Visit note: drone rental firm, aerial camera hire

The customer rents FPV camera quadcopters to film crews and survey teams. The units get crashed, landed hard on gravel and repaired by whoever is on site. It wants 500 a year of a long-range model with a 440 mm motor diagonal.

**What it must do**
- Lift a 4 kg payload strapped underneath.
- Hover for at least 20 minutes with no payload.
- Weigh no more than 1.2 kg without its pack.
- Travel ready to fly, antennas on, in a case with 620 x 550 x 180 mm of room inside.
- Let the pilot tilt the camera from level to at least 35 degrees up, and have it stay there.
- Fly in dry weather only.
- Allow a broken arm to be changed in the field within 15 minutes, with hand tools and no soldering.

**What it must fit**
- Their packs: six cells, 22.2 V (25.2 V full), 8 Ah, 1.2 kg, XT60 plug rated 60 A. The pack rides on top.
- Their stock of 254 mm (10 inch) propellers with 5 mm bores must go on the same shafts and clear each other, whatever we supply as standard.
- Spare motors on four M3 screws, 19 mm across the centre; spare boards on the 30.5 mm square.
- Camera 19 mm wide with M2 side threads; video transmitter on a 20 mm square, M3.
- Video antenna 150 mm long with an SMA thread; 915 MHz receiver antenna, a 176 mm rod.

**Money**
They compare us with hobby-built craft. Aim for a factory cost of 650 euros without pack and goggles, and a bare replacement arm under 10 euros. They count every broken part against us, so cheap spares matter as much as the first price.

## Design

**What the rotors have to lift**

I start with weight. I allow 950 g for the craft, 1.2 kg for the pack and 4 kg for the payload: 6.15 kg, or 60 N, so each rotor hovers at 15 N. To climb and steer I want about twice that. I estimate 31 N a rotor on a full pack, 124 N in all, to be tested on a thrust stand.

Full throttle then sets three load cases. Each arm is lifted with 31 N at its motor. The payload pulls on the underside with 4 x 9.81 x 124/60 = 81 N, which I enter as 80 N. Without payload the craft accelerates harder, and the pack presses on the top plate with 1.2 x 9.81 x 124/21 = 70 N.

Propeller size follows from the 20 minutes. With 200 mm propellers I expect 15 A in an unladen hover: 8 Ah x 0.85 / 15 A is 27 minutes. Hover power rises as diameter falls, so 127 mm propellers would take about 24 A and last 17 minutes. The customer's 254 mm propellers hover more cheaply, but at equal speed torque grows with the fifth power of diameter, 3.3 times here, and the motor can't give that at full throttle. I make 200 mm the standard fit and keep room for 254.

**Where the four shafts stand**

A square X on a 440 mm diagonal puts neighbouring shafts 311 mm apart. With 254 mm propellers the front blades would then come within 22 degrees of the camera's line of sight. I spread the X sideways: 353 mm across, 263 mm front to rear. The blades now stay 37 degrees off that line, and front and rear discs still pass by 9 mm. The price is a shorter lever in pitch.

With standard propellers the craft is 553 mm wide, so it goes into the case without folding arms, and I avoid hinges that would work loose. An upright video antenna would reach 205 mm above the ground, too tall for the case. Leaned back to 38.7 degrees above the horizontal, it tops out at 153 mm.

**A frame that breaks in cheap pieces**

A moulded body would need large tools for 500 a year, and one crack would scrap it. A one-piece X plate has the same fault. I use flat routed sheet: a 3 mm centre plate the length of the body, a short 3 mm base plate, four 7 mm arms clamped between them, small lips that double the nose and tail, and a 4 mm top plate on eight bought standoffs. All four arms are one part, two of them turned over.

The sheet is phenolic laminate. Carbon laminate is about ten times stiffer, but it costs much more, conducts under boards and leads, and shades antennas. The cost aim and the cheap spares decide for phenolic, and I have to be plain about what that does. At an arm's outer root screw, where the foot is 21 mm wide, the nominal stress is 31 x 178 / ((21 - 3.2) x 7²/6) = 38 MPa, about a third of what phenolic bears. With a modulus near 7 GPa the motor rises 31 x 178³ / (3 x 7000 x 472) = 18 mm. Arms 15 mm thick would restore carbon's stiffness, but add about 200 g to the 1.16 kg found below and break the mass limit. I keep 7 mm and carry the shortfall into the check.

Each arm is held by two M3 screws: one from above into a press nut, one from below into a standoff. A turned washer spreads the upper head on the laminate.

The pack sets the top plate's thickness. At full throttle a 2 mm plate may see 120 MPa, about what phenolic breaks at, and bend 70 x 86³ / (48 x 7000 x 27) = 5 mm between the standoffs, down onto the screws of the board stack. At 4 mm the stress is a quarter of that, 30 MPa, and the bend an eighth, under 1 mm.

Two bought nylon straps, 20 mm wide and rated 500 N, hold what the craft carries. The pack's goes round the top plate, between the screws of the board stack. The payload's goes round the base plate, through the gap that the arms keep open. Its 80 N bend the base plate's waist to 80 x 74/4 / (31.7 x 3²/6) = 31 MPa.

**Motors that can be rebuilt**

A complete bought motor is simplest, but a bent shaft often scraps it. I buy a wound 31 x 15 mm stator with its magnets and make the base, shaft and bell, so the bell draws off after one screw.

The motor gives 0.0106 N m an ampere: 0.42 N m at 40 A, 0.61 N m at 58 A. Full throttle asks about 48 A, or 0.51 N m, so it is for bursts. No reducer is needed. The air gap is only 0.25 mm, so the shaft may not rattle: two 685 bearings are preloaded by a wave washer. Thrust runs from the propeller nut down the shaft to a screw and washer, into the lower bearing, its shoulder, the base, the motor screws and the arm.

Base and bell cap are turned and milled from 7075 aluminium, with the cap's hub bore and spigot cut in one chucking. The magnet ring is mild steel with a 2 mm wall, and the shaft is hardened 420, ground on its seats. Flying only in dry weather lets me leave the motor open, with six windows in the cap for cooling air.

The propellers are injection moulded in polycarbonate, two tools for 1,000 of each hand a year plus breakages. The stud takes 5 mm bores in hubs 6 to 11 mm high, and serrations on the bell drive the hub.

**Boards, camera and radios between the plates**

The stack sets the body's height. Nut, riser, speed controller, heat sink, spacer, flight controller and lock nut end with the screw tip 27 mm above the centre plate. Standoffs of 30 mm leave 3 mm; 25 mm ones would collide. The boards sit in silicone grommets on the 30.5 mm square.

The camera hangs between two 2.5 mm side plates. Two M2 screws are its pivot; two more run in 40 degree arc slots, whose ends are the stops, and tightening them holds the tilt. The side plates' tabs sit in slots in centre and top plates, whose long sides carry the cutter's relief so that the square ends bear.

A holder sintered from PA12 slides over the rear standoffs and carries both antennas. Nylon powder needs no tool and no supports under its mast and clips.

Each motor's three 3 mm leads run under a sawn polycarbonate guard to a three-pole plug on the arm. The guard stops 11 mm short of the plug, which frees in 7. Two 5.2 mm battery leads are tied to standoffs and rise through a notch in the top plate's tail.

**Building and mending it**

The inner root screws stand in the base plate as pins. Arms and centre plate drop over them, then standoffs, washers and outer screws. Lips and motors follow, then the speed controller with its leads already soldered, heat sink, flight controller, radios, camera, top plate, straps and propellers.

To change an arm, the mechanic pulls one plug, peels the tape and undoes two root screws and four motor screws. Once the leads beside it are pushed aside, a 2 mm key just passes the top plate's edge to the upper one.

**Check against the visit note**

- Payload of 4 kg: the thrust is enough on my estimate only in bursts of 5 s. The 95 A limit below sustains 62 x (95/73)^(2/3) = 74 N against a weight of 62 N, too little to climb and steer, so a higher limit, with plugs and packs that bear it, has to be worked out. The frame misses the target too. Arms that rise 18 mm are too soft to control. These frames are for fitting and ground trials, not flight. Carbon sheet of the same thickness would bend under 2 mm, at a higher price. For flight, the arms must be cut from it; the plates that clamp them, the radio range and the leads' protection from its conducting edges then have to be checked. Carbon arms, a larger plug and legs are not in the model below yet, and all three hold up its release for flight.
- Battery plug: missed. A hover with full payload takes 1,530 W / 22.2 V = 69 A through a 60 A plug. It lasts only about 6 minutes. The flight controller is to hold the pack to 95 A outside short bursts, which doesn't cure this. Craft and packs need a plug pair rated for the final limit, at least those 95 A, so the customer has to be asked to have his packs replugged.
- Unladen hover: 27 x (2.15/2.36)^1.5 = 23 minutes estimated at the mass below, to be tested on the thrust stand, since this frame isn't to be flown.
- Mass: about 1.16 kg estimated, not the 950 g I allowed, to be weighed: motors and propellers 620 g, arms 170 g, plates 110 g, straps 30 g, the rest 230 g. The laden hover then takes 69 x (6.36/6.15)^1.5 = 73 A. Carbon, a larger plug and legs have only the last 40 g below 1.2 kg to share, so that limit stays open until they are weighed too.
- Case: met, at 553 x 482 x 153 mm with standard propellers.
- Camera tilt: range met, 0 to 40 degrees; its hold in a hard landing is to be tested.
- Stocked 254 mm propellers: fit met for hubs 6 to 11 mm high, clearance met by 9 mm at rest. Under the 20 N found below, the phenolic arms lean by 0.096 rad and bring front and rear hubs together by 2 x 44 x 0.096 x sin 32° = 4.5 mm, which leaves half of it. The flight controller has yet to be set to hold these propellers to half the standard ones' top speed, where they ask 0.51 x 3.3/4 = 0.42 N m, the motor's 40 A. That leaves 31 x 1.27^4/4 = 20 N a rotor, too little to climb and steer with the full payload, so they are for lighter loads. The limit is to be tested.
- Plug, motor, board, camera, transmitter and antenna interfaces: met in size. Straps for pack and payload are supplied. The payload's is rated at six times its 80 N. The pack's two sides bear 2 x 500 N, 85 times the pack's weight, but along the plates both straps hold by friction, so their hold in flight and in a crash is to be tested. There are no legs, so the craft has to take off standing on its payload. It needs fixed legs that stand wider than the payload and hold it off the ground. The legs go on and travel with the payload, so they need no hinges and no room in the case, but their mass has to be worked out.
- Dry weather: met; nothing is sealed against rain.
- Arm change in 15 minutes: to be timed.
- Crashes and hard landings on gravel: not shown for arms and motors. The impact loads have to be worked out for the carbon arms and the motors, and both then drop-tested.
- Cost: not costed; the whole craft has to be, against the 650 euros, before release. Flat sheet, one arm for four places and bought standoffs serve it; carbon works against it, and an arm cut from it has to be priced against the 10 euros first.

design.py (build123d, millimetres) builds the pieces and their assembly, and ends with product, the parts list, where each made piece names the folder of its shop programs. Its other words: bodies: what moves as one, the first standing still; joins: how the copies of a body hold; joints: a tree, each at 0 in the pose drawn; holds_by: the pair that keeps a setting, or hand, or load; flexible: thin and springy; stops: copies that meet at the end of a range; cables: drawn only; order: each copy with the way it comes from, and how far; show: about six seconds of the product at work; in_place: wound, tied or threaded where it sits; yearly: how many are made in a year; spec: the ratings, loads, sizes and flows of such a product; drives: what moves each axis; tools: tool points with their payload; balances: it walks, flies, swims or balances. Part 1 of 2:

FILE: design.py
"""Long-range FPV quadcopter with a 440 diagonal. The nose points to -y, the craft's left is +x."""
import math

from build123d import *


UP = (Align.CENTER, Align.CENTER, Align.MIN)
DOWN = (Align.CENTER, Align.CENTER, Align.MAX)

# ---- Fasteners
M3, M3_CORE, M3_HOLE, M2, M2_HOLE, M5 = 3, 2.5, 3.2, 2, 2.2, 5
BUTTON_D, BUTTON_H = 5.7, 1.65  # ISO 7380 M3
NUT_AF, NUT_H, LOCK_NUT_H = 5.5, 2.4, 4  # ISO 4032 and ISO 10511 M3
WASHER_T = 0.5  # ISO 7089 M3
CLINCH_HOLE = 4.2  # the catalogue's hole for an M3 press nut, whose knurl bites into it; drawn smooth
GLUE_GAP, LEAD_IN = 0.02, 0.3

PLATE_T, ARM_T, TOP_T, CHEEK_T, FRONT_LIP_T, REAR_LIP_T = 3, 7, 4, 2.5, 2.5, 1.5
POST_L, POST_D, POST_EDGE = 30, 6, 0.2
Z_BASE = BUTTON_H
Z_ARM = Z_BASE + PLATE_T
Z_DECK = Z_ARM + ARM_T
Z_BAY = Z_DECK + PLATE_T
Z_TOP = Z_BAY + POST_L
NOSE_POST, MID_POST, TAIL_POST = (24, -84.5), (15, 43), (16, 104.5)
ROOT_WASHER_D, ROOT_WASHER_T, ROOT_WASHER_RIM = 9, 1.5, 0.5
# Half outlines and windows: x, y, corner radius
TOP_EDGE = [(4.5, -85.5, 7), (14, -96.5, 7), (24, -91.5, 12), (31.5, -81, 6), (23.3, -73.5, 4), (23, -50, 12), (26, -41.5, 8), (20.3, -31, 10), (20.3, 31.5, 10),
            (27.5, 45, 7), (20.5, 55, 12), (14.5, 81, 25), (21, 98, 10), (20.5, 108, 6), (14, 112.5, 4), (8, 112, 2), (7, 101, 5)]
TOP_WINDOWS = [[(2.2, -29.7, 1.5), (15.5, -29.7, 1.5), (2.2, -15.5, 1.5)], [(2.2, 33.7, 1.5), (2.2, 19, 1.5), (16, 33.7, 1.5)],
               [(11.3, -84.5, 1.5), (1.5, -76.5, 2.5), (12, -64, 1.5)]]
TOP_DIAMOND = [(0, -60, 1.2), (11.3, -51, 1.2), (0, -42, 1.2), (-11.3, -51, 1.2)]
TOP_SLOT = [((10.3, 55.5), 3.3), ((7.2, 75.5), 1.8)]  # ends of the tapered slots: centre, radius
TOP_HOLE, TOP_HOLE_D = (13, -58), 3
NOSE_EDGE = [(9, -101, 3), (12.5, -105, 3), (21, -102, 6), (31, -84, 7), (22.5, -76, 5)]
WAIST_EDGE = [(35, -41, 7), (30.5, -28, 8), (25, -18, 14), (23, 0, 60), (25, 18, 14), (30.5, 28, 8), (35, 41, 7)]
TAIL_EDGE = [(21, 111, 6), (9, 111, 3), (6, 106, 3)]
CENTRE_EDGE = [*NOSE_EDGE, (22, -52, 8), *WAIST_EDGE, (20.5, 53, 8), *TAIL_EDGE]
CENTRE_WINDOWS = [(0, 14, 20), (-72, 13, 30), (85, 11, 26)]  # y, width, length
BASE_EDGE = [(7, -45, 4), (11, -49.5, 4), (23, -51, 8), (35, -56, 6), (41, -37, 7), (25.5, -21, 14), (22, 0, 60),
             (25.5, 21, 14), (41, 37, 7), (35, 56, 6), (23, 51, 8), (11, 49.5, 4), (7, 45, 4)]
BASE_WINDOW, KEY_HOLE = (14, 26), 6.5  # air for the speed controller, and a way to the stack screws
FRONT_LIP_EDGE = [*NOSE_EDGE[:-1], (22.5, -77.5, 4), (12, -91, 6)]
REAR_LIP_EDGE = [(8, 101, 3), (11, 99, 3), (21, 99, 3), *TAIL_EDGE]
STRAP_W, STRAP_T, STRAP_GAP, TOP_WAIST, BASE_WAIST = 20, 1, 0.03, 40.6, 47.4  # the plates' widths where the straps go round them

# ---- Arms: drawn along +x, the motor's axis at the origin
DIAGONAL, DIAGONAL_ANGLE, BEAM_ANGLE = 440, 36.7, 32  # angles from the x axis
MOTOR_X = DIAGONAL / 2 * math.cos(math.radians(DIAGONAL_ANGLE))
MOTOR_Y = DIAGONAL / 2 * math.sin(math.radians(DIAGONAL_ANGLE))
BEAM_W, ROOT_SCREW = 16.5, 178  # the outer root screw's distance from the motor
ROOT_Y, ROOT_GAP = (22, 48), 0.05  # the foot, which meets its neighbour on the centre line
PAD_EDGE = [(-27, BEAM_W / 2, 25), (-13, 13, 4), (-9.5, 17.5, 3), (-4, 16.5, 3), (0, 13, 3), (4, 16.5, 3), (9.5, 17, 3), (12, 12.5, 2), (19, 12, 12), (29.5, 4, 5)]
MOTOR_PCD, SHAFT_RELIEF = 19, 9  # the standard "19 x 19" motor pattern: 4 x M3, 19 across the centre

# ---- Motor, 3115 size, 900 rpm a volt; heights from the arm's upper face
STATOR_D, STATOR_H, STATOR_Z, SLOTS, POLES = 31, 15, 10, 12, 14
AIR_GAP, TOOTH_W, TOOTH_TIP, SLOT_MOUTH, YOKE_D, END_TURN = 0.25, 2.6, 1.1, 1.6, 17, 2.2
STATOR_FLAT = 0.4  # on tube and core: it turns the phase ends toward the arm
MAGNET_ARC, SPACER_TOOTH_H, MAGNET_PLAY = 20, 3, 0.2  # teeth on the cap's spigot set the pole pitch; arc and play in degrees
BELL_D, BELL_Z, SEAM_Z, RIM_Z, SEAT_Z, SEAT_D = 41.5, 6.5, 27.3, 29.6, 35, 14
RING_BORE, SPIGOT_D, SPIGOT_PRESS, SPIGOT_BORE, CAP_UNDER = 37.5, 39, 0.04, 35, 27.8  # 2 mm of steel behind the magnets carry their flux at 1.7 T
SKIRT_BORE, SKIRT_H = 40, 3.3  # the ledge under the magnets that takes the balancing putty
MAGNET_TOP = STATOR_Z + STATOR_H  # the magnets stop against the cap's spigot
SPIGOT_H, CAP_FOOT = SEAM_Z - MAGNET_TOP, MAGNET_TOP - SPACER_TOOTH_H
RING_STEP, WINDOW_FLOOR = SPIGOT_H + 0.2, CAP_UNDER - 0.3
SERRATIONS, SERRATION_R, SERRATION_W, SERRATION_DEPTH = 12, 4, 1, 0.3  # they bite into the propeller's hub
SPOKES, SPOKE_W, WINDOW_R, WINDOW_CORNER = 6, 2.6, (8.5, 18.2), 1.6
FOOT_T, FOOT_D, LEG_W, LEG_ROOT = 4.5, 32, 6.5, 3
TUBE_D, TUBE_H, STEP_D, TUBE_BORE = 13.5, 25.5, 15, 9.6
BEARING_BORE, BEARING_D, BEARING_W, RACE_D, BALL_CIRCLE, BALL_D = 5, 11, 5, 6.9, 8, 1.6  # 685 ZZ
BEARING_Z, BEARING_SEAT = (2, TUBE_H - BEARING_W), BEARING_D - 0.015  # the lower seat is N7; the upper is H7, so that its ring slides
WAVE_D, WAVE_BORE, WAVE_T, WAVE_H, WAVE_FREE = 10.8, 9.2, 0.15, 0.9, 1.4  # under the upper bearing: it takes up the stack's tolerance and preloads both
COLLAR_D, HUB_BORE, HUB_PRESS, SHAFT_TOP, STUD_THREAD = 6.8, 5.5, 0.025, 53.5, 14  # collar and hub seat; clamps hubs from 6 high
PILOT_D = M5 - 0.02  # ground; it centres the propeller
SHAFT_TAP, SHAFT_WASHER_T = 6.5, 0.8
SHAFT_FOOT = BEARING_Z[0]  # the washer seats on the shaft, so that the screw never presses through the balls
CENTRE_HOLE = 2

PROP_D, PROP_PITCH, BLADES, BLADE_RISE = 200, 127, 3, 9
CAMBER, TRAILING_EDGE, ROOT_FILLET = 0.04, 0.4, 1.5
HUB_D, HUB_H, HUB_RIM, PROP_BORE = 18, 10, 9.3, 5  # reamed, for the standard 5 mm shaft
HUB_DRAFT = 0.1
CORING_D, CORING_PCD, CORING_DEPTH = 2.4, 10.6, 7
# radius, leading edge y, trailing edge y, leading edge z, thickness, trailing edge's thickness, most rise
BLADE_ROWS = [(4, 5.2, -4.5, 5.6, 4, 1.6, 2.4), (10, 6.9, -6.8, 6.4, 3.8, 1.2, 4), (15, 8.5, -9.4, 7.4, 3.3, 0.8, 6), (22, 10.2, -11.6, 8.4, 2.9, 0.5, 8),
              (34, 11.2, -11.2, 9, 2.5, TRAILING_EDGE, 8.7), (48, 11, -10, 9.1, 2.1, TRAILING_EDGE, 7.8), (62, 10, -8.8, 8.8, 1.8, TRAILING_EDGE, BLADE_RISE),
              (75, 8.5, -7.6, 8.3, 1.6, TRAILING_EDGE, BLADE_RISE), (86, 6.6, -6.6, 7.7, 1.4, TRAILING_EDGE, BLADE_RISE), (94, 4.7, -5.7, 7.2, 1.2, TRAILING_EDGE, BLADE_RISE),
              (PROP_D / 2, 2.6, -5, 6.7, 1, TRAILING_EDGE, BLADE_RISE)]
CHORD_STEPS, FULLNESS = [0, 0.02, 0.1, 0.28, 0.5, 0.75, 1], [0, 0.39, 0.78, 1, 0.88, 0.53, 0]  # the aerofoil's thickness along its chord, from a round nose
PROP_NUT_AF, PROP_NUT_H, PROP_NUT_FLANGE = 8, 7.1, 11.8  # DIN 6926 M5
# Rotors 1 to 4: side (x), end (y), turning sense from above (1 anticlockwise), first blade's angle
ROTORS = [(-1, 1, -1, 43), (-1, -1, 1, 24), (1, 1, 1, 31), (1, -1, -1, 54)]

# ---- Leads along an arm; distances from the motor
LEAD_D, LEAD_PITCH, LEAD_OUT = 3, 3.1, 14  # 16 AWG in silicone
TAILS_AT_SCREW = [(-5.4, 0, 0.2), (2.8, 1.6, 0.05), (5.8, -0.1, 0)]  # across the arm, upward, and their slant across
TAIL_TURNS = [(12.8, 27.6), (10.5, 31.2), (7.4, 32.9)]  # x, y where each starts round the stack screw
TAIL_LANE, TAIL_PIVOT, TAIL_RISE = 4.7, 17.5, 11  # x of the middle one under the speed controller, of the centres of their bends, and where they rise
SLEEVE_FROM, SLEEVE_L, SLEEVE_WALL, SLEEVE_SWELL = 20, 14, 0.6, 1.5  # it swells toward the motor, over the splices
LEAD_Z = LEAD_D / 2 + SLEEVE_WALL
GUARD_FROM, GUARD_L, GUARD_W, GUARD_H, GUARD_WALL, GUARD_BEVEL = 52, 68, 11.6, 4.6, 1.1, 1.6
PLUG_FROM, PLUG_W, PLUG_H, PLUG_COVER, PLUG_BODY, PLUG_PITCH = 131, 21, 11, 10.5, 17, 5  # three 3.5 mm contacts, of the MR60 kind
PLUG_DEPTH = 7

# ---- Board stack, on the standard 30.5 square
STACK_PITCH, BOARD_T, BOARD_HOLE, BOARD_CORNER = 30.5, 1.6, 4, 3
GROMMET_D, GROMMET_LIP, SPACER_D, SPACER_H, RISER_H = 6, 1.6, 6, 5, 4
GROMMET_H = BOARD_T + 2 * GROMMET_LIP
ESC_T = 2  # for its heavy copper; it squeezes each lip of its grommets by 0.2
SINK_W, SINK_L, SINK_BASE, SINK_H, SINK_EAR, FIN_T, FIN_PITCH, FINS = 36.5, 23, 1, 3.5, 6.6, 0.9, 3.2, 12  # on the upper transistors, fins along the airflow
CHIP_H, GAP_PAD_T = 1, 0.5  # transistors and gate drivers over the board; the pad on them before it is squeezed
Z_GROMMET = Z_BAY + NUT_H + RISER_H
Z_ESC = Z_GROMMET + (GROMMET_H - ESC_T) / 2
Z_SINK = Z_GROMMET + GROMMET_H
Z_FC = Z_SINK + SINK_BASE + SPACER_H + GROMMET_LIP
ESC_W, ESC_L, FC_W = 44.5, 44, 42
ESC_TAB_W, ESC_TAB_END = 23, 30
PHASE_X, PHASE_PITCH, PHASE_HOLE = 20.3, 3.8, 2
BATTERY_PAD, BATTERY_HOLE, BATTERY_LEAD_D = (7.8, 26.3), 3.6, 5.2
SOCKET_Y, SOCKET_PITCH, WIRE_D = 17.75, 1, 0.9  # JST SH sockets and their wires
CAPACITOR_D, CAPACITOR_L, CAPACITOR_Y, CAPACITOR_LEG, LEG_D, LEG_HOLE = 13, 21, 31, (2.5, 27.5), 0.6, 0.9
CAPACITOR_Z, CAPACITOR_PAD = Z_ESC + ESC_T + 1, (9, 14, 6)  # it lies on foam, so that its legs don't shake off
TIE_W, TIE_T, TIE_HEAD, TIE_SLANT, TIE_Z = 2.5, 1, (4.5, 3.5, 4.5), 45, Z_TOP - 5.8  # strain relief for the battery leads

# ---- Camera, the standard 19 mm micro size; lengths ahead of its pivot
CAMERA_W, CAMERA_AT, CAMERA_BACK, CAMERA_FRONT = 19, (-80, 30.5), 8, 6  # a driver passes behind the nose standoffs to the pivot
NECK_D, LENS_D, LENS_FROM, LENS_TO, GLASS_D = 14, 20, 16.5, 28.5, 16
TILT, LOCK_RADIUS, SHIM_T, CAMERA_THREAD = 40, 6.5, 2, 4
CHEEK_X = CAMERA_W / 2 + SHIM_T
CHEEK_NIP = 0.04  # the shoulders stand over the standoffs, so that the top plate clamps them
CHEEK_TOP = Z_TOP + CHEEK_NIP
CHEEK_EDGE = [(-101, Z_BAY, 0), (-57, Z_BAY, 0), (-57, 19, 2), (-66, 25, 4), (-52, 41, 2), (-52, CHEEK_TOP, 0), (-94.5, CHEEK_TOP, 0), (-98.5, 42, 4)]
CHEEK_WINDOWS = [[(-56.5, 41.5, 1.2), (-72.5, 41.5, 1.2), (-71, 24.5, 1.2)], [(-96.5, 18, 1.2), (-89.5, 18, 1.2), (-87.5, 40.5, 1.2), (-95, 39, 1.2)],
                 [(-78, 17.8, 1.2), (-61.5, 17.8, 1.2), (-75, 25.5, 1.2)]]
TAB_L, TAB_RELIEF, TAB_SHORT, LOWER_TABS, UPPER_TAB = 5, 2.2, 0.2, (-92, -66), -87
SLOT_W, SLOT_RELIEF = CHEEK_T + 0.1, 1.6  # the slots are as long as the tabs, with square ends

# ---- Radios and antennas
VTX_W, VTX_L, VTX_H, VTX_Y, VTX_PITCH, VTX_THREAD = 48, 28, 8, 83, 20, 4  # screwed on the standard 20 mm square
FAN_W, FAN_H, FAN_MOUTH = 18, 7, 15  # the housing of its fan
RX_W, RX_L, RX_H, RX_Y, TAPE_T = 19, 12, 4.5, 60, 1.5  # in the cool air ahead of the transmitter
DIPOLE_AT, DIPOLE_L, DIPOLE_D, DIPOLE_TIP, DIPOLE_BLOCK = (122, 23), 176, 2.6, (4.6, 18), (10, 6, 6)
ANTENNA_L, ANTENNA_RISE, STEM_D, RADOME = 150, 38.7, 4.8, (17.5, 15)
SMA_AT, SMA_D, SMA_PITCH, SMA_AF, SMA_L, SMA_NUT, SMA_WALL, SMA_SEAT = (126.5, 51.5), 6.35, 0.706, 8, 11, 2, 3, 4  # the standard SMA socket, 1/4-36
HOLDER_Z, HOLDER_H, HOLDER_W, HOLDER_BAR, HOLDER_SLEEVE, HOLDER_BORE, MAST_D, MAST_W, MAST_L = 18.5, 9, 62, 8, 9.5, 6.3, 13, 6, 8
HOLDER_LEG = (3, 4)  # legs up to the top plate
LIP_W, LIP_T, LIP_ROOT, LIP_SLIT, BEAD_D, BEAD_AT, THROAT = 6, 1.2, 3.5, 1, 3.7, 1.5, 2  # the dipole's clips: root ahead of its axis, beads behind
HOLDER_WINDOW = [(5, 107.5, 1), (11.5, 109.5, 1), (18, 110.5, 1), (24.5, 117, 1), (5, 117, 1)]
XT_AT, XT_RISE, XT_W, XT_T, XT_L, XT_COVER, XT_PITCH = (-4.5, 128.2, 65.2), 44, 17.5, 9.2, 17.5, 11.5, 7.2
XT_MOUTH = (14, 6.6, 8)  # takes an XT60 socket


def rounded(corners):
    """A face through corners (x, y, radius)."""
    arcs = []
    for k, (x, y, r) in enumerate(corners):
        p = Vector(x, y)
        a, b = ((Vector(*corners[(k + step) % len(corners)][:2]) - p).normalized() for step in (-1, 1))
        half = math.radians(a.get_angle(b)) / 2
        arcs.append((p + a * (r / math.tan(half)), p + (a + b).normalized() * (r / math.sin(half) - r), p + b * (r / math.tan(half))) if r else (p, p, p))
    edges = [Edge.make_three_point_arc(*arc) for arc in arcs if arc[0] != arc[2]]
    edges += [Edge.make_line(one[2], other[0]) for one, other in zip(arcs, arcs[1:] + arcs[:1])]
    face = Face(Wire.combine(edges)[0])
    return face if face.normal_at().Z > 0 else -face


def flipped(corners):
    return [(-x, y, r) for x, y, r in reversed(corners)]


def pair(x, y):
    return [(-x, y), (x, y)]


def four(x, y):
    return [(side * x, end * y) for side, end, *_ in ROTORS]


def on_arm(distance, across=0.0, side=1, end=1):
    """Frame x, y of a point that lies a distance inboard of a motor, and across toward the nose or tail."""
    c, s = math.cos(math.radians(BEAM_ANGLE)), math.sin(math.radians(BEAM_ANGLE))
    return side * (MOTOR_X - distance * c - across * s), end * (MOTOR_Y - distance * s + across * c)


def in_arm(x, y):
    """A point of the frame in the rear left arm's own x, y."""
    p = Vector(x - MOTOR_X, y - MOTOR_Y).rotate(Axis.Z, -BEAM_ANGLE)
    return p.X, p.Y


def turned(*profile):
    """A half section (radius, z), to revolve about z."""
    return Plane.XZ * Face(Wire.make_polygon(profile))


ROOT_HOLES = four(*on_arm(ROOT_SCREW))
STACK_HOLES = four(STACK_PITCH / 2, STACK_PITCH / 2)
POSTS = pair(*NOSE_POST) + pair(*TAIL_POST) + four(*MID_POST)
VTX_HOLES = [(x, VTX_Y + y) for x, y in four(VTX_PITCH / 2, VTX_PITCH / 2)]
PHASE_PADS = [[(side * PHASE_X, end * (k + 0.5) * PHASE_PITCH) for k in range(3)] for side, end, *_ in ROTORS]


# ---------------------------------------------------------------- Frame

def screw_hole(thick, both=False):
    """An M3 clearance hole through a plate, with a lead-in above, or on both faces."""
    r = M3_HOLE / 2
    below = [(r + LEAD_IN, 0), (r, LEAD_IN)] if both else [(r, 0)]
    return Solid.revolve(turned((0, 0), *below, (r, thick - LEAD_IN), (r + LEAD_IN, thick), (0, thick)), 360, Axis.Z)


def tab_slot():
    """Square ends bear on the tab; the cutter's room lies in the long sides."""
    with BuildSketch() as slot:
        Rectangle(SLOT_W, TAB_L)
        with GridLocations(SLOT_W, TAB_L - SLOT_RELIEF, 2, 2):
            Circle(SLOT_RELIEF / 2)
    return slot.sketch


def make_arm():
    with BuildPart() as arm:
        with BuildSketch():
            foot = [in_arm(ROOT_GAP, y) for y in ROOT_Y]
            slope = math.tan(math.radians(BEAM_ANGLE))
            flanks = [(x - (edge - y) / slope, edge) for (x, y), edge in zip(foot, (-BEAM_W / 2, BEAM_W / 2))]
            pad = PAD_EDGE + [(x, -y, r) for x, y, r in reversed(PAD_EDGE)]
            add(rounded(pad + [(*flanks[0], 8), (*foot[0], 2), (*foot[1], 2), (*flanks[1], 15)]))
        extrude(amount=ARM_T)
        Hole(SHAFT_RELIEF / 2)
        with Locations(*PolarLocations(MOTOR_PCD / 2, 4, 45), (-ROOT_SCREW, 0), in_arm(*MID_POST)):
            add(screw_hole(ARM_T, both=True), mode=Mode.SUBTRACT)
    return arm.part


def make_centre_plate():
    with BuildPart() as plate:
        with BuildSketch():
            add(rounded(CENTRE_EDGE + flipped(CENTRE_EDGE)))
            for y, wide, long in CENTRE_WINDOWS:
                with Locations((0, y)):
                    RectangleRounded(wide, long, 4, mode=Mode.SUBTRACT)
            with Locations(*[p for y in LOWER_TABS for p in pair(CHEEK_X + CHEEK_T / 2, y)]):
                add(tab_slot(), mode=Mode.SUBTRACT)
        extrude(amount=PLATE_T)
        with Locations(*POSTS, *ROOT_HOLES, *STACK_HOLES, *VTX_HOLES):
            add(screw_hole(PLATE_T), mode=Mode.SUBTRACT)
    return plate.part


def make_base_plate():
    with BuildPart() as plate:
        with BuildSketch():
            add(rounded(BASE_EDGE + flipped(BASE_EDGE)))
            RectangleRounded(*BASE_WINDOW, 4, mode=Mode.SUBTRACT)
        extrude(amount=PLATE_T)
        with Locations(*four(*MID_POST)):
            add(screw_hole(PLATE_T), mode=Mode.SUBTRACT)
        with Locations(*ROOT_HOLES):
            Hole(CLINCH_HOLE / 2)
        with Locations(*STACK_HOLES):
            Hole(KEY_HOLE / 2)
    return plate.part


def lip(edge, thick, post):
    with BuildPart() as plate:
        extrude(rounded(edge + flipped(edge)), thick)
        with Locations(*pair(*post)):
            add(screw_hole(thick), mode=Mode.SUBTRACT)
    return plate.part


def make_front_lip():
    return lip(FRONT_LIP_EDGE, FRONT_LIP_T, NOSE_POST)


def make_rear_lip():
    return lip(REAR_LIP_EDGE, REAR_LIP_T, TAIL_POST)


def tapered_slot(ends):
    """Two round ends joined by their common tangents."""
    (a, ra), (b, rb) = [(Vector(*centre), r) for centre, r in ends]
    along = (b - a).normalized()
    left, right = (along.rotate(Axis.Z, way * math.degrees(math.acos((ra - rb) / (b - a).length))) for way in (1, -1))
    return Face(Wire([Edge.make_three_point_arc(a + left * ra, a - along * ra, a + right * ra), Edge.make_line(a + right * ra, b + right * rb),
                      Edge.make_three_point_arc(b + right * rb, b + along * rb, b + left * rb), Edge.make_line(b + left * rb, a + left * ra)]))


def make_top_plate():
    with BuildPart() as plate:
        with BuildSketch():
            add(rounded(TOP_EDGE + flipped(TOP_EDGE)))
            for window in [TOP_DIAMOND, *TOP_WINDOWS, *map(flipped, TOP_WINDOWS)]:
                add(rounded(window), mode=Mode.SUBTRACT)
            for side in (-1, 1):
                add(tapered_slot([((side * x, y), r) for (x, y), r in TOP_SLOT]), mode=Mode.SUBTRACT)
            with Locations(*pair(CHEEK_X + CHEEK_T / 2, UPPER_TAB)):
                add(tab_slot(), mode=Mode.SUBTRACT)
        extrude(amount=TOP_T)
        with Locations(*POSTS):
            add(screw_hole(TOP_T), mode=Mode.SUBTRACT)
        with Locations(*pair(*TOP_HOLE)):
            Hole(TOP_HOLE_D / 2)
    return plate.part


def make_camera_plate():
    """Lies flat: its x and y are the frame's y and z."""
    with BuildPart() as plate:
        with BuildSketch():
            add(rounded(CHEEK_EDGE))
            for y, z, high in [*((y, Z_BAY, PLATE_T) for y in LOWER_TABS), (UPPER_TAB, CHEEK_TOP, TOP_T)]:
                with Locations((y, z)):
                    RectangleRounded(TAB_L, 2 * (high - TAB_SHORT), LEAD_IN)
                    with GridLocations(TAB_L + TAB_RELIEF, 0, 2, 1):
                        Circle(TAB_RELIEF / 2, mode=Mode.SUBTRACT)  # the cutter's room beside a tab
            for window in CHEEK_WINDOWS:
                add(rounded(window), mode=Mode.SUBTRACT)
            SlotArc(Edge.make_circle(LOCK_RADIUS, Plane(CAMERA_AT), 90 - TILT, 90), M2_HOLE, mode=Mode.SUBTRACT)  # its ends stop the tilt
        extrude(amount=CHEEK_T)
        with Locations(CAMERA_AT):
            Hole(M2_HOLE / 2)
    return plate.part


def make_standoff():
    with BuildPart() as post:
        Cylinder(POST_D / 2, POST_L, align=UP)
        chamfer(post.edges().filter_by(GeomType.CIRCLE), POST_EDGE)
        Hole(M3 / 2)
        chamfer(post.edges().filter_by(GeomType.CIRCLE).sort_by(SortBy.RADIUS)[:2], LEAD_IN)
    return post.part


def make_root_washer():
    with BuildPart() as washer:
        revolve(turned((M3_HOLE / 2, 0), (ROOT_WASHER_D / 2, 0), (ROOT_WASHER_D / 2, ROOT_WASHER_RIM), (BUTTON_D / 2 + 0.15, ROOT_WASHER_T), (M3_HOLE / 2, ROOT_WASHER_T)))
    return washer.part


# ---------------------------------------------------------------- Motor and propeller

def make_motor_base():
    with BuildPart() as base:
        with BuildSketch() as foot:
            Circle(STEP_D / 2 + 1)
            for angle in (45, 135):
                SlotOverall(FOOT_D, LEG_W, rotation=angle)
            fillet([v for v in foot.vertices() if abs(math.hypot(v.X, v.Y) - STEP_D / 2 - 1) < 0.01 and abs(v.Y) > 0.01], LEG_ROOT)
        extrude(amount=FOOT_T)
        Cylinder(STEP_D / 2, STATOR_Z, align=UP)
        Cylinder(TUBE_D / 2 - GLUE_GAP, TUBE_H, align=UP)
        chamfer(base.edges().group_by(Axis.Z)[-1], LEAD_IN)
        tight, sliding, low, high = BEARING_SEAT / 2, BEARING_D / 2, BEARING_Z[0] + BEARING_W, BEARING_Z[1] - WAVE_H
        revolve(turned((0, 0), (tight + LEAD_IN, 0), (tight, LEAD_IN), (tight, low), (TUBE_BORE / 2, low), (TUBE_BORE / 2, high), (sliding, high),
                       (sliding, TUBE_H - LEAD_IN), (sliding + LEAD_IN, TUBE_H), (0, TUBE_H)), mode=Mode.SUBTRACT)
        with Locations((TUBE_D / 2 - STATOR_FLAT - GLUE_GAP, 0, STATOR_Z)):
            Box(TUBE_D, TUBE_D, TUBE_H, align=(Align.MIN, Align.CENTER, Align.MIN), mode=Mode.SUBTRACT)
        with Locations((0, 0, FOOT_T)), PolarLocations(MOTOR_PCD / 2, 4, 45):
            Hole(M3 / 2, FOOT_T)
    return base.part


def make_stator_core():
    with BuildPart() as core:
        with BuildSketch(Plane.XY.offset(STATOR_Z)):
            Circle(STATOR_D / 2)
            Circle(STATOR_D / 2 - TOOTH_TIP, mode=Mode.SUBTRACT)
            with PolarLocations(STATOR_D / 2, SLOTS, 180 / SLOTS):
                Rectangle(4 * TOOTH_TIP, SLOT_MOUTH, mode=Mode.SUBTRACT)
            with PolarLocations(STATOR_D / 4, SLOTS):
                Rectangle(STATOR_D / 2 - TOOTH_TIP, TOOTH_W)
            Circle(YOKE_D / 2)
            Circle(TUBE_D / 2, mode=Mode.SUBTRACT)
            with Locations((TUBE_D / 2, 0)):
                Rectangle(2 * STATOR_FLAT, TUBE_D / 2)
        extrude(amount=STATOR_H)
    return core.part


def make_stator_winding():
    middle, low = STATOR_Z + STATOR_H / 2, STATOR_Z - END_TURN
    with BuildPart() as coil:
        for r in (YOKE_D / 2 + 0.4, STATOR_D / 2 - TOOTH_TIP - 0.5):
            with BuildSketch(Plane.YZ.offset(r)), Locations((0, middle)):
                RectangleRounded(2 * r * math.tan(math.pi / SLOTS) - 0.4, STATOR_H + 2 * END_TURN, END_TURN - 0.3)
        loft()
        with Locations((0, 0, middle)):
            Box(2 * STATOR_D, TOOTH_W, STATOR_H, mode=Mode.SUBTRACT)
    with BuildPart() as winding:
        with PolarLocations(0, SLOTS):
            add(coil.part)
        with BuildSketch(Plane.XY.offset(low + 0.4)):  # the links from coil to coil
            Circle(YOKE_D / 2 + 1.2)
            Circle(YOKE_D / 2 - 0.5, mode=Mode.SUBTRACT)
        extrude(amount=1.2)
        with Locations((1.9 - LEAD_OUT, 0, SLEEVE_WALL)):  # the three phase ends, bound together
            Box(3.8, 3 * LEAD_PITCH, low + 0.8 - SLEEVE_WALL, align=UP)
    return winding.part


def make_magnet():
    with BuildPart() as magnet:
        inner, outer = STATOR_D / 2 + AIR_GAP, RING_BORE / 2 - GLUE_GAP
        revolve(turned((inner, 0), (outer, 0), (outer, STATOR_H), (inner, STATOR_H)), revolution_arc=MAGNET_ARC)
    return magnet.part


def make_flux_ring():
    with BuildPart() as ring:
        Cylinder(BELL_D / 2, SEAM_Z - BELL_Z, align=UP)
        with Locations((0, 0, SEAM_Z - BELL_Z)):
            CounterBoreHole(RING_BORE / 2, SPIGOT_D / 2, RING_STEP)
        chamfer(ring.edges().group_by(Axis.Z)[-1] + ring.edges().group_by(Axis.Z)[0].sort_by(SortBy.RADIUS)[-1:], LEAD_IN)
        Cylinder(SKIRT_BORE / 2, SKIRT_H, align=UP, mode=Mode.SUBTRACT)
        chamfer(ring.edges().filter_by_position(Axis.Z, SKIRT_H, SKIRT_H).sort_by(SortBy.RADIUS)[0], LEAD_IN)
    return ring.part


CAP_TOP = [(SEAT_D / 2, SEAT_Z), (SEAT_D / 2, SEAT_Z - 4), (WINDOW_R[1], RIM_Z), (BELL_D / 2 - 0.6, RIM_Z), (BELL_D / 2, RIM_Z - 0.6)]
CAP_SPIGOT = [(RING_BORE / 2 - 0.05, CAP_FOOT), (RING_BORE / 2 - 0.05, MAGNET_TOP), ((SPIGOT_D + SPIGOT_PRESS) / 2, MAGNET_TOP), ((SPIGOT_D + SPIGOT_PRESS) / 2, SEAM_Z), (BELL_D / 2, SEAM_Z)]


def make_bell_cap():
    with BuildPart() as cap:
        revolve(turned((HUB_BORE / 2, SEAT_Z), *CAP_TOP, *reversed(CAP_SPIGOT), (SPIGOT_BORE / 2, CAP_FOOT),
                       (SPIGOT_BORE / 2, CAP_UNDER), (HUB_BORE / 2 + LEAD_IN, CAP_UNDER), (HUB_BORE / 2, CAP_UNDER + LEAD_IN)))
        pocket = Solid.make_cylinder(BELL_D / 2, SPACER_TOOTH_H, angle=MAGNET_ARC + 2 * MAGNET_PLAY)
        with Locations((0, 0, CAP_FOOT)), PolarLocations(0, POLES, -MAGNET_PLAY):  # a pocket for each magnet
            add(pocket, mode=Mode.SUBTRACT)
        with BuildSketch(Plane.XY.offset(WINDOW_FLOOR)) as windows:
            Circle(WINDOW_R[1])
            Circle(WINDOW_R[0], mode=Mode.SUBTRACT)
            with PolarLocations(BELL_D / 4, SPOKES):
                Rectangle(BELL_D / 2, SPOKE_W, mode=Mode.SUBTRACT)
            fillet(windows.vertices(), WINDOW_CORNER)
        extrude(amount=SEAT_Z - WINDOW_FLOOR, mode=Mode.SUBTRACT)
        with BuildSketch(Plane.XY.offset(SEAT_Z)), PolarLocations(SEAT_D / 2, SERRATIONS):
            SlotCenterToCenter(SEAT_D - 2 * SERRATION_R, SERRATION_W)
        extrude(amount=-SERRATION_DEPTH, mode=Mode.SUBTRACT)
    return cap.part


SHAFT_SIDE = [(BEARING_BORE / 2 - LEAD_IN, SHAFT_FOOT), (BEARING_BORE / 2, SHAFT_FOOT + LEAD_IN), (BEARING_BORE / 2, TUBE_H), (COLLAR_D / 2, TUBE_H), (COLLAR_D / 2, CAP_UNDER),
              ((HUB_BORE + HUB_PRESS) / 2, CAP_UNDER), ((HUB_BORE + HUB_PRESS) / 2, SEAT_Z - 0.9), (PILOT_D / 2, SEAT_Z - 0.3), (PILOT_D / 2, SHAFT_TOP - STUD_THREAD - LEAD_IN),
              (M5 / 2, SHAFT_TOP - STUD_THREAD), (M5 / 2, SHAFT_TOP - 0.6), (M5 / 2 - 0.6, SHAFT_TOP)]


def make_shaft():
    with BuildPart() as shaft:
        revolve(turned((0, SHAFT_FOOT), *SHAFT_SIDE, (CENTRE_HOLE / 2, SHAFT_TOP), (0, SHAFT_TOP - CENTRE_HOLE / 2 / math.tan(math.radians(30)))))
        with Locations(-Plane.XY.offset(SHAFT_FOOT)):
            Hole(M3 / 2, SHAFT_TAP)
            Hole(M3_CORE / 2, SHAFT_TAP + 1.5)
    return shaft.part


def sleeve(outside, bore, length):
    with BuildPart() as part:
        Cylinder(outside / 2, length, align=UP)
        Hole(bore / 2)
    return part.part


def make_shaft_washer():
    return sleeve(COLLAR_D, M3_HOLE, SHAFT_WASHER_T)


def make_bearing_inner():
    with BuildPart() as ring:
        add(sleeve(RACE_D, BEARING_BORE, BEARING_W))
        with Locations((0, 0, BEARING_W / 2)):
            Torus(BALL_CIRCLE / 2, BALL_D / 2 + 0.03, mode=Mode.SUBTRACT)  # raceway
    return ring.part


def make_bearing_outer():
    with BuildPart() as ring:
        Cylinder(BEARING_D / 2, BEARING_W, align=UP)
        Hole(RACE_D / 2 + 0.05)
        with Locations((0, 0, 0), (0, 0, BEARING_W)):
            Cylinder(TUBE_BORE / 2 - 0.2, 0.6, mode=Mode.SUBTRACT)  # the shields lie below the faces
        with Locations((0, 0, BEARING_W / 2)):
            Torus(BALL_CIRCLE / 2, BALL_D / 2)  # the row of balls
    return ring.part


def make_wave_washer():
    """At its working height."""
    wave, turns = (WAVE_H - WAVE_T) / 2, [math.radians(angle) for angle in range(0, 360, 10)]
    rims = [Edge.make_spline([(d / 2 * math.cos(a), d / 2 * math.sin(a), wave + wave * math.cos(3 * a)) for a in turns], periodic=True) for d in (WAVE_BORE, WAVE_D)]
    with BuildPart() as washer:
        extrude(Face.make_surface_from_curves(*rims), amount=WAVE_T, dir=(0, 0, 1))
    return washer.part


def camber_line(row, hand):
    """Seven points (y, z, half thickness) of a blade's section, from the leading to the trailing edge."""
    r, lead, trail, z, thick, edge, most = row
    chord = lead - trail
    rise = min(chord * PROP_PITCH / (2 * math.pi * r), most)
    return [(hand * (lead - chord * s), z - rise * s + 4 * CAMBER * chord * s * (1 - s), (edge * s + (thick - edge / 3) * full) / 2)
            for s, full in zip(CHORD_STEPS, FULLNESS)]


def propeller(hand, bore=True):
    sections, steps = [], [math.sqrt(s) for s in CHORD_STEPS]
    for row in BLADE_ROWS:
        back, face = ([Vector(row[0], y, z + way * half) for y, z, half in camber_line(row, hand)] for way in (1, -1))
        aerofoil = Edge.make_spline(back[:0:-1] + face, parameters=[-u for u in steps[:0:-1]] + steps)
        sections.append(Wire([aerofoil, Edge.make_line(face[-1], back[-1])]))
    blade = Solid.make_loft(sections)
    with BuildPart() as prop:
        Cone(HUB_D / 2, HUB_D / 2 - HUB_DRAFT, HUB_H, rotation=(0, 0, 180), align=UP)
        with PolarLocations(0, BLADES):
            add(blade)
        fillet([edge for edge in prop.edges().filter_by(GeomType.BSPLINE) if math.hypot(edge.center().X, edge.center().Y) < HUB_D / 2], ROOT_FILLET)
        revolve(turned((SEAT_D / 2, HUB_H), (SEAT_D / 2 + 0.5, HUB_RIM + 0.1), (HUB_D / 2, HUB_RIM), (HUB_D / 2, HUB_H)), mode=Mode.SUBTRACT)
        with PolarLocations(CORING_PCD / 2, 2 * BLADES, 30):
            Cone(CORING_D / 2, CORING_D / 2 - 0.15, CORING_DEPTH, align=UP, mode=Mode.SUBTRACT)
        if bore:
            with Locations(-Plane.XY):
                CounterSinkHole(PROP_BORE / 2, PROP_BORE / 2 + LEAD_IN, counter_sink_angle=90)
    return prop.part


def make_propeller_ccw():
    return propeller(1)


def make_propeller_cw():
    return propeller(-1)


# ---------------------------------------------------------------- Along the arms

GUARD_SECTION = [(GUARD_W / 2 - GUARD_WALL, 0), (GUARD_W / 2, 0), (GUARD_W / 2, GUARD_H - GUARD_BEVEL), (GUARD_W / 2 - GUARD_BEVEL, GUARD_H)]
GUARD_SECTION += [(-y, z) for y, z in reversed(GUARD_SECTION)]
GUARD_SECTION += [(side * y, z) for side in (-1, 1) for y, z in [(GUARD_W / 2 - GUARD_WALL, GUARD_H - GUARD_WALL - 0.9), (GUARD_W / 2 - GUARD_WALL - 0.9, GUARD_H - GUARD_WALL)][::-side]]


def make_lead_guard():
    with BuildPart() as guard:
        with BuildSketch(Plane.YZ):
            Polygon(*GUARD_SECTION, align=None)
        extrude(amount=GUARD_L)
    return guard.part


def make_lead_sleeve():
    """Along +x toward the motor, lying on the arm."""
    with BuildPart() as tube:
        for x, swell in ((0, 0), (SLEEVE_L / 3, 0), (SLEEVE_L, SLEEVE_SWELL)):
            with BuildSketch(Plane.YZ.offset(x)), Locations((0, swell / 2)):
                SlotCenterToCenter(2 * LEAD_PITCH, 2 * LEAD_Z + swell)
        loft(ruled=True)
        with BuildSketch(Plane.YZ):
            SlotCenterToCenter(2 * LEAD_PITCH, LEAD_D)
        extrude(amount=SLEEVE_L, mode=Mode.SUBTRACT)
    return tube.part


def make_motor_plug():
    """The half with the shroud; along +x from its cover."""
    with BuildPart() as plug:
        with BuildSketch(Plane.YZ):
            RectangleRounded(PLUG_W, PLUG_H, 3.8)
        extrude(amount=2)
        with BuildSketch(Plane.YZ):
            RectangleRounded(PLUG_W - 1, PLUG_H - 1, 3.3)
        extrude(amount=PLUG_BODY - 2)
        with BuildSketch(Plane.YZ.offset(PLUG_BODY - 2 - PLUG_DEPTH)):
            RectangleRounded(PLUG_W - 3, PLUG_H - 3, 2.3)
        extrude(amount=PLUG_DEPTH, mode=Mode.SUBTRACT)
        with BuildSketch(Plane.YZ.offset(PLUG_BODY - 2 - PLUG_DEPTH)), GridLocations(PLUG_PITCH, 0, 3, 1):
            Circle(1.75)  # contact pins
        extrude(amount=PLUG_DEPTH - 1)
    return plug.part


def make_motor_socket():
    with BuildPart() as socket:
        with BuildSketch(Plane.YZ):
            RectangleRounded(PLUG_W, PLUG_H, 3.8)
        extrude(amount=2)
        with BuildSketch(Plane.YZ.offset(2)):
            RectangleRounded(PLUG_W - 3, PLUG_H - 3, 2.3)
            with GridLocations(PLUG_PITCH, 0, 3, 1):
                Circle(1.75, mode=Mode.SUBTRACT)
        extrude(amount=PLUG_DEPTH)
    return socket.part


def ribbed_cover(wide, thick, long, corner, pitch, wires, wire_d):
    """A plug's rear cover, along +x from the face where the wires leave."""
    with BuildPart() as cover:
        with BuildSketch(Plane.YZ):
            RectangleRounded(wide, thick, corner)
        extrude(amount=long)
        fillet(cover.edges().group_by(Axis.X)[0], 0.8)
        with Locations((long / 2, 0, thick / 2), (long / 2, 0, -thick / 2)), GridLocations(2, 0, 4, 1):
            Box(1, wide - 2 * corner - 1, 0.7, mode=Mode.SUBTRACT)  # grip
        with BuildSketch(Plane.YZ), GridLocations(pitch, 0, wires, 1):
            Circle(wire_d / 2 + 0.2)
        extrude(amount=long, mode=Mode.SUBTRACT)
    return cover.part


def make_plug_cover():
    return ribbed_cover(PLUG_W, PLUG_H, PLUG_COVER, 3.3, PLUG_PITCH, 3, LEAD_D + 0.8)


# ---------------------------------------------------------------- Electronics

def make_speed_controller():
    with BuildPart() as board:
        with BuildSketch():
            half = [(ESC_W / 2, -ESC_L / 2, BOARD_CORNER), (ESC_W / 2, ESC_L / 2, BOARD_CORNER), (ESC_TAB_W / 2, ESC_L / 2, 1), (ESC_TAB_W / 2, ESC_TAB_END, 2)]
            add(rounded(half + flipped(half)))
        extrude(amount=ESC_T)
        for places, d in ((STACK_HOLES, BOARD_HOLE), (sum(PHASE_PADS, []), PHASE_HOLE), (pair(*BATTERY_PAD), BATTERY_HOLE), (pair(*CAPACITOR_LEG), LEG_HOLE)):
            with Locations(*places):
                Hole(d / 2)
    return board.part


def make_flight_controller():
    with BuildPart() as board:
        with BuildSketch():
            RectangleRounded(FC_W, FC_W, BOARD_CORNER)
        extrude(amount=BOARD_T)
        with Locations(*STACK_HOLES):
            Hole(BOARD_HOLE / 2)
    return board.part


def make_heat_sink():
    """Four ears lie on the speed controller's grommets, under the spacers."""
    with BuildPart() as sink:
        with BuildSketch():
            x, inner, end = SINK_W / 2, (STACK_PITCH - SINK_EAR) / 2, (STACK_PITCH + SINK_EAR) / 2
            quarter = [(inner, SINK_L / 2, 2), (inner, end, 3), (x, end, 3)]
            half = [(x, -y, r) for x, y, r in quarter] + quarter[::-1]
            add(rounded(half + flipped(half)))
        extrude(amount=SINK_BASE)
        with GridLocations(FIN_PITCH, 0, FINS, 1):
            Box(FIN_T, SINK_L, SINK_H, align=UP)
        with Locations(*STACK_HOLES):
            add(screw_hole(SINK_BASE), mode=Mode.SUBTRACT)
    return sink.part


def make_gap_pad():
    """As it is squeezed between the transistors and the sink."""
    with BuildPart() as pad:
        Box(SINK_W, SINK_L, Z_SINK - Z_ESC - ESC_T - CHIP_H, align=DOWN)
    return pad.part


def make_grommet():
    with BuildPart() as grommet:
        Cylinder(BOARD_HOLE / 2, GROMMET_H, align=UP)
        with Locations((0, 0, 0), (0, 0, GROMMET_LIP + BOARD_T)):
            Cylinder(GROMMET_D / 2, GROMMET_LIP, align=UP)
        Hole(M3 / 2 + 0.05)
    return grommet.part


def make_stack_spacer():
    return sleeve(SPACER_D, M3_HOLE, SPACER_H)


def make_stack_riser():
    return sleeve(SPACER_D, M3_HOLE, RISER_H)


def make_capacitor():
    """Lies along +y, its legs bent down into the speed controller."""
    x, y = CAPACITOR_LEG[0], CAPACITOR_LEG[1] - CAPACITOR_Y
    with BuildPart() as can:
        Cylinder(CAPACITOR_D / 2, CAPACITOR_L, rotation=(-90, 0, 0), align=UP)
        fillet(can.edges().filter_by(GeomType.CIRCLE), 0.8)
        for side in (-1, 1):
            with BuildLine() as leg:
                FilletPolyline((side * x, 1, 0), (side * x, y, 0), (side * x, y, -3.5), radius=0.6)
            with BuildSketch(Plane((side * x, 1, 0), z_dir=(0, -1, 0))):
                Circle(LEG_D / 2)
            sweep(path=leg.line)
    return can.part


def make_battery_plug():
    """XT60 with pins, along +x from its cover."""
    with BuildPart() as plug:
        with BuildSketch(Plane.YZ) as shell:
            Rectangle(XT_W, XT_T)
            chamfer(shell.vertices().group_by(Axis.X)[0], 2.4)  # the keyed side
            fillet(shell.vertices(), 0.8)
        extrude(amount=XT_L)
        with BuildSketch(Plane.YZ):
            RectangleRounded(XT_W + 1, XT_T + 1, 2)
        extrude(amount=2.5, taper=9)  # the flange blends into the shroud
        with Locations((4, 0, XT_T / 2), (4, 0, -XT_T / 2)):
            Box(0.8, XT_W, 0.5, mode=Mode.SUBTRACT)  # the groove behind the shroud
        with BuildSketch(Plane.YZ.offset(XT_L)) as mouth:
            Rectangle(*XT_MOUTH[:2])
            chamfer(mouth.vertices().group_by(Axis.X)[0], 1.8)
            with GridLocations(XT_PITCH, 0, 2, 1):
                Circle(1.75, mode=Mode.SUBTRACT)  # contact pins
        extrude(amount=-XT_MOUTH[2], mode=Mode.SUBTRACT)
    return plug.part


def make_battery_plug_cover():
    return ribbed_cover(XT_W + 1, XT_T + 1, XT_COVER, 2, XT_PITCH, 2, BATTERY_LEAD_D)


def make_camera():
    """Looks along -y from its pivot."""
    with BuildPart() as camera:
        with BuildSketch(Plane.XZ.offset(-CAMERA_BACK)):
            RectangleRounded(CAMERA_W, CAMERA_W, 1.2)
        extrude(amount=CAMERA_BACK + CAMERA_FRONT)
        with Locations(Plane.XZ):
            Cylinder(NECK_D / 2 - 1, LENS_FROM, align=UP)
        with BuildSketch(Plane.XZ.offset(LENS_FROM - 6)):  # focus lock ring
            Circle(NECK_D / 2)
            with PolarLocations(NECK_D / 2 + 0.2, 18):
                Circle(0.6, mode=Mode.SUBTRACT)
        extrude(amount=2.5)
        barrel = turned((0, LENS_FROM - 1.5), (NECK_D / 2, LENS_FROM - 1.5), (LENS_D / 2, LENS_FROM + 1.5), (LENS_D / 2, LENS_TO - 0.6), (LENS_D / 2 - 0.6, LENS_TO),
                        (GLASS_D / 2, LENS_TO), (GLASS_D / 2, LENS_TO - 2), (0, LENS_TO - 2))
        revolve(Plane.XZ * barrel, Axis.Y)
        for side in (-1, 1):
            with Locations(*[Plane((side * CAMERA_W / 2, 0, z), z_dir=(side, 0, 0)) for z in (0, LOCK_RADIUS)]):
                Hole(M2 / 2, CAMERA_THREAD + 0.5)
    return camera.part


def make_camera_glass():
    with BuildPart() as glass:
        with BuildSketch(Plane.XZ):
            with BuildLine():
                Polyline((0, 3), (0, 0), (GLASS_D / 2, 0), (GLASS_D / 2, 1))
                TangentArc((0, 3), (GLASS_D / 2, 1), tangent=(1, 0))
            make_face()
        revolve()
    return glass.part


def make_camera_spacer():
    return sleeve(4, M2_HOLE, SHIM_T)


def make_video_transmitter():
    with BuildPart() as vtx:
        with BuildSketch():
            RectangleRounded(VTX_W, VTX_L, 1.5)
        extrude(amount=VTX_H)
        with Locations(*[(x, 0, VTX_H) for x in (-VTX_W / 2, VTX_W / 2)]), GridLocations(0, 4.4, 1, 5):
            Box(VTX_W - FAN_W, 2.2, 6, mode=Mode.SUBTRACT)  # between the fins
        with BuildSketch(Plane.XY.offset(VTX_H)):
            RectangleRounded(FAN_W, VTX_L - 4, 1.5)
            Circle(FAN_MOUTH / 2, mode=Mode.SUBTRACT)
        extrude(amount=FAN_H)
        with Locations((-VTX_W / 2, 4, 3.5)):
            Box(4, 9, 3.2, mode=Mode.SUBTRACT)  # the lead's socket
        with Locations(Plane((-VTX_W / 2, -5, 2.5), z_dir=(-1, 0, 0))):
            CounterBoreHole(0.6, 1.7, 0.8, 2)  # the case's screw
        with Locations(-Plane.XY), GridLocations(VTX_PITCH, VTX_PITCH, 2, 2):
            Hole(M3 / 2, VTX_THREAD + 0.5)
    return vtx.part


def make_receiver():
    with BuildPart() as receiver:
        Box(RX_W, RX_L, RX_H, align=UP)
        fillet(receiver.edges().filter_by(Axis.X), 1.2)  # in its shrink sleeve
    return receiver.part


def make_foam_tape():
    with BuildPart() as tape:
        Box(RX_W - 2, RX_L - 3, TAPE_T, align=UP)
    return tape.part


def make_capacitor_pad():
    """As the capacitor presses it."""
    with BuildPart() as pad:
        Box(*CAPACITOR_PAD, align=UP)
        with Locations((0, 0, CAPACITOR_Z - Z_BAY)):
            Cylinder(CAPACITOR_D / 2, CAPACITOR_L, rotation=(90, 0, 0), mode=Mode.SUBTRACT)
    return pad.part


def make_cable_tie():
    """Lies aslant round a standoff and the battery lead beside it."""
    span, reach = MID_POST[0] - BATTERY_PAD[0], POST_D / 2 / math.cos(math.radians(TIE_SLANT)) + TIE_W / 2 + 0.2
    with BuildPart() as tie:
        with BuildSketch():
            for more, mode in ((TIE_T, Mode.ADD), (0, Mode.SUBTRACT)):
                Rectangle(span, 2 * (reach + more), mode=mode)
                with Locations(*pair(span / 2, 0)):
                    Ellipse(POST_D / 2 + 0.03 + more, reach + more, mode=mode)
        extrude(amount=TIE_W / 2, both=True)
        with Locations((0, reach + TIE_HEAD[1] / 2)):
            Box(*TIE_HEAD)
    return tie.part


def strap(wide, thick):
    """Closed flat round a plate; its buckle and the length that goes round the load are not drawn."""
    with BuildPart() as loop:
        with BuildSketch(Plane.XZ):
            RectangleRounded(wide + 2 * (STRAP_GAP + STRAP_T), thick + 2 * (STRAP_GAP + STRAP_T), STRAP_T)
            Rectangle(wide + 2 * STRAP_GAP, thick + 2 * STRAP_GAP, mode=Mode.SUBTRACT)
        extrude(amount=STRAP_W / 2, both=True)
    return loop.part


# ---------------------------------------------------------------- Antennas

SMA_PLANE = Plane((0, *SMA_AT), x_dir=(1, 0, 0), z_dir=(0, math.cos(math.radians(ANTENNA_RISE)), math.sin(math.radians(ANTENNA_RISE))))

def make_antenna_holder():
    """Drawn where it sits in the frame."""
    (x, y), (bar_y, bar_z) = TAIL_POST, DIPOLE_AT
    with BuildPart() as holder:
        with BuildSketch(Plane.XY.offset(HOLDER_Z)):
            half = [(x + 2, y - 2, 1), (HOLDER_W / 2, bar_y - HOLDER_BAR / 2, 0.8), (HOLDER_W / 2, bar_y + HOLDER_BAR / 2 - 1, 0)]
            add(rounded(half + flipped(half)))
            for window in (HOLDER_WINDOW, flipped(HOLDER_WINDOW)):
                add(rounded(window), mode=Mode.SUBTRACT)
        extrude(amount=HOLDER_H)
        with Locations(*[(*p, Z_BAY) for p in pair(x, y)]):
            Cylinder(HOLDER_SLEEVE / 2, HOLDER_Z + HOLDER_H - Z_BAY, align=UP)
        with Locations(*[(*p, HOLDER_Z) for p in pair(x - HOLDER_SLEEVE / 2 + HOLDER_LEG[0] / 4, y)]):
            Box(*HOLDER_LEG, Z_TOP - HOLDER_Z, align=UP)  # trapped between the plates, it can't climb the standoffs
        with BuildSketch(Plane.YZ):  # mast
            head = [SMA_PLANE.from_local_coords((0, MAST_D / 2 - 2, z)) for z in (0, -MAST_L)]
            Polygon((bar_y - 14, HOLDER_Z + 1), (bar_y - 4, HOLDER_Z + 1), (bar_y + 2, HOLDER_Z + HOLDER_H), *[(p.Y, p.Z) for p in head], (bar_y - 14, HOLDER_Z + HOLDER_H), align=None)
        extrude(amount=MAST_W / 2, both=True)
        with Locations(SMA_PLANE):
            Cylinder(MAST_D / 2, MAST_L, align=DOWN)
            Hole(SMA_D / 2 + 0.2, MAST_L)
        with BuildSketch(SMA_PLANE.offset(-SMA_WALL)):
            RegularPolygon(SMA_AF / 2 + 0.2, 6, major_radius=False)  # keeps the socket from turning
        extrude(amount=-MAST_L, mode=Mode.SUBTRACT)
        with Locations(*[-Plane((*p, Z_BAY)) for p in pair(x, y)]):
            CounterSinkHole(HOLDER_BORE / 2, HOLDER_BORE / 2 + 0.5, counter_sink_angle=90)  # slides over the standoffs
        groove = DIPOLE_D + 0.2
        with Locations((0, bar_y + HOLDER_BAR / 2 - groove / 2, bar_z)):
            Box(HOLDER_W, HOLDER_BAR, groove, mode=Mode.SUBTRACT)  # the dipole comes in from behind
        for side in (-1, 1):
            with BuildSketch(Plane.YZ.offset(side * (HOLDER_W / 2 - LIP_W - LIP_SLIT))), Locations((bar_y - LIP_ROOT, bar_z)):  # room for the lips to spring
                Rectangle(HOLDER_BAR, HOLDER_H, align=(Align.MIN, Align.CENTER))
                Rectangle(LIP_ROOT - groove / 2, HOLDER_H - 2 * (LIP_T + LIP_SLIT), align=(Align.MIN, Align.CENTER), mode=Mode.SUBTRACT)
            extrude(amount=side * (LIP_W + LIP_SLIT), mode=Mode.SUBTRACT)
            with BuildSketch(Plane.YZ.offset(side * (HOLDER_W / 2 - LIP_W))):  # two lips, each with a round bead
                with Locations((bar_y - LIP_ROOT, bar_z)), GridLocations(0, HOLDER_H - LIP_T, 1, 2):
                    Rectangle(LIP_ROOT + BEAD_AT, LIP_T, align=(Align.MIN, Align.CENTER))
                with Locations((bar_y + BEAD_AT, bar_z)), GridLocations(0, THROAT + BEAD_D, 1, 2):
                    Circle(BEAD_D / 2)
            extrude(amount=side * LIP_W)
        with Locations((0, bar_y + 1, bar_z)):
            Box(DIPOLE_BLOCK[0] + 0.6, DIPOLE_BLOCK[1] + 2.6, DIPOLE_BLOCK[2] + 0.6, mode=Mode.SUBTRACT)
        with Locations(Plane((0, bar_y, bar_z), z_dir=(0, 1, 0))):
            Hole(1.6, bar_y - y + 4)  # the dipole's lead
    return holder.part


def make_dipole():
    with BuildPart() as dipole:
        Cylinder(DIPOLE_TIP[0] / 2, DIPOLE_L, rotation=(0, 90, 0))
        fillet(dipole.edges().filter_by(GeomType.CIRCLE), 1.5)
        Box(DIPOLE_L - 2 * DIPOLE_TIP[1], 10, 10, mode=Mode.SUBTRACT)
        Cylinder(DIPOLE_D / 2, DIPOLE_L - DIPOLE_TIP[1], rotation=(0, 90, 0))
        Box(*DIPOLE_BLOCK)
    return dipole.part


def make_sma_socket():
    with BuildPart() as socket:
        Cylinder(SMA_D / 2, SMA_L, align=UP)
        extrude(hexagon(SMA_AF), -2)
        Cylinder(1.8, 8, align=DOWN)  # crimp sleeve
    return socket.part


def make_sma_nut():
    return nut(SMA_D, SMA_AF, SMA_NUT)


def make_video_antenna():
    with BuildPart() as antenna:
        extrude(hexagon(SMA_AF), 8)
        Cylinder(STEM_D / 2 + 0.8, 18, align=UP)
        Cylinder(STEM_D / 2, ANTENNA_L - RADOME[1] - 4, align=UP)
        Cylinder(SMA_D / 2, SMA_SEAT, align=UP, mode=Mode.SUBTRACT)
    return antenna.part


def make_antenna_cap():
    with BuildPart() as cap:
        r, high = RADOME[0] / 2, RADOME[1]
        revolve(Plane.XZ * rounded([(0, -4, 0), (4.6, -4, 0.8), (5.2, -0.6, 0.8), (r, 0.3, 1.2), (r, high, 3), (0, high, 0)]))
    return cap.part


# ---------------------------------------------------------------- Standard parts

def hexagon(across):
    return Face(Wire.make_polygon([Vector(across / math.sqrt(3), 0).rotate(Axis.Z, 60 * k) for k in range(6)]))


def button_screw(length):
    with BuildPart() as screw:
        with BuildSketch(Plane.XZ):
            with BuildLine():
                Polyline((1.3, BUTTON_H), (0, BUTTON_H), (0, -length), (M3 / 2 - 0.35, -length), (M3 / 2, 0.35 - length), (M3 / 2, 0), (BUTTON_D / 2, 0), (BUTTON_D / 2, 0.25))
                RadiusArc((1.3, BUTTON_H), (BUTTON_D / 2, 0.25), 2.8)
            make_face()
        revolve()
        extrude(Plane.XY.offset(BUTTON_H) * hexagon(2), -1.1, mode=Mode.SUBTRACT)
    return screw.part


def cap_screw(d, length, head, key):
    with BuildPart() as screw:
        Cylinder(head / 2, d, align=UP)
        Cylinder(d / 2, length, align=DOWN)
        chamfer(screw.edges().group_by(Axis.Z)[0] + screw.edges().group_by(Axis.Z)[-1], d / 10)
        extrude(Plane.XY.offset(d) * hexagon(key), -d / 2, mode=Mode.SUBTRACT)
    return screw.part


def nut(d, across, high, collar=0.0, flange=0.0):
    """collar: the height of a nylon insert's sleeve, within the whole height."""
    with BuildPart() as part:
        extrude(hexagon(across), high - collar)
        Cone(across / 2 + 1.73 * (high - collar), across / 2, high - collar, align=UP, mode=Mode.INTERSECT)
        if collar:
            Cylinder(across / 2 - 0.15, high, align=UP)
            fillet(part.edges().group_by(Axis.Z)[-1], d / 6)
        if flange:
            revolve(turned((0, 0), (flange / 2, 0), (flange / 2, 1), (across / 2 - 0.2, 1.9), (0, 1.9)))
        Hole(d / 2)
    return part.part


def make_press_nut():
    with BuildPart() as part:
        Cylinder(6.3 / 2, 1.5, align=UP)
        Cylinder(CLINCH_HOLE / 2, 0.9, align=DOWN)
        Hole(M3 / 2)
    return part.part


# ---------------------------------------------------------------- Places

def heading(side, end):
    return math.degrees(math.atan2(end * math.sin(math.radians(BEAM_ANGLE)), side * math.cos(math.radians(BEAM_ANGLE))))


OVER, FACE_DOWN = Rot(180, 0, 0), Rot(0, 180, 0)  # the lower plates lie with their lead-ins toward the screws
MOTORS = [Pos(side * MOTOR_X, end * MOTOR_Y, Z_DECK) * Rot(0, 0, heading(side, end)) for side, end, *_ in ROTORS]  # +x points outward
BELLS = [Pos(side * MOTOR_X, end * MOTOR_Y, Z_DECK) * Rot(0, 0, angle) for side, end, _, angle in ROTORS]
ARMS = [motor * (Pos(0, 0, -ARM_T) if side * end > 0 else OVER) for motor, (side, end, *_) in zip(MOTORS, ROTORS)]  # two lie turned over
MOTOR_HOLES = [motor * Rot(0, 0, 45 + 90 * k) * Pos(MOTOR_PCD / 2, 0, -ARM_T) * OVER for motor in MOTORS for k in range(4)]
PLUG_L = 2 * PLUG_COVER + PLUG_BODY
PLUG_ENDS = [(motor * Pos(-PLUG_FROM, 0, PLUG_H / 2) * Rot(0, 0, 180), motor * Pos(-PLUG_FROM - PLUG_L, 0, PLUG_H / 2)) for motor in MOTORS]
CAMERA = Pos(0, *CAMERA_AT)
CAMERA_HOLES = [CAMERA * Pos(side * CAMERA_W / 2, 0, z) * Rot(0, side * 90, 0) for z in (0, LOCK_RADIUS) for side in (-1, 1)]
SMA = SMA_PLANE.location
ANTENNA = SMA * Pos(0, 0, SMA_L - SMA_WALL - SMA_SEAT)
XT = Pos(*XT_AT) * Rot(0, 0, 90) * Rot(0, -XT_RISE, 0)

if __name__ == "__main__":
    arm, camera_plate, standoff, riser = make_arm(), make_camera_plate(), make_standoff(), make_stack_riser()
    root_washer, press_nut, grommet, spacer = make_root_washer(), make_press_nut(), make_grommet(), make_stack_spacer()
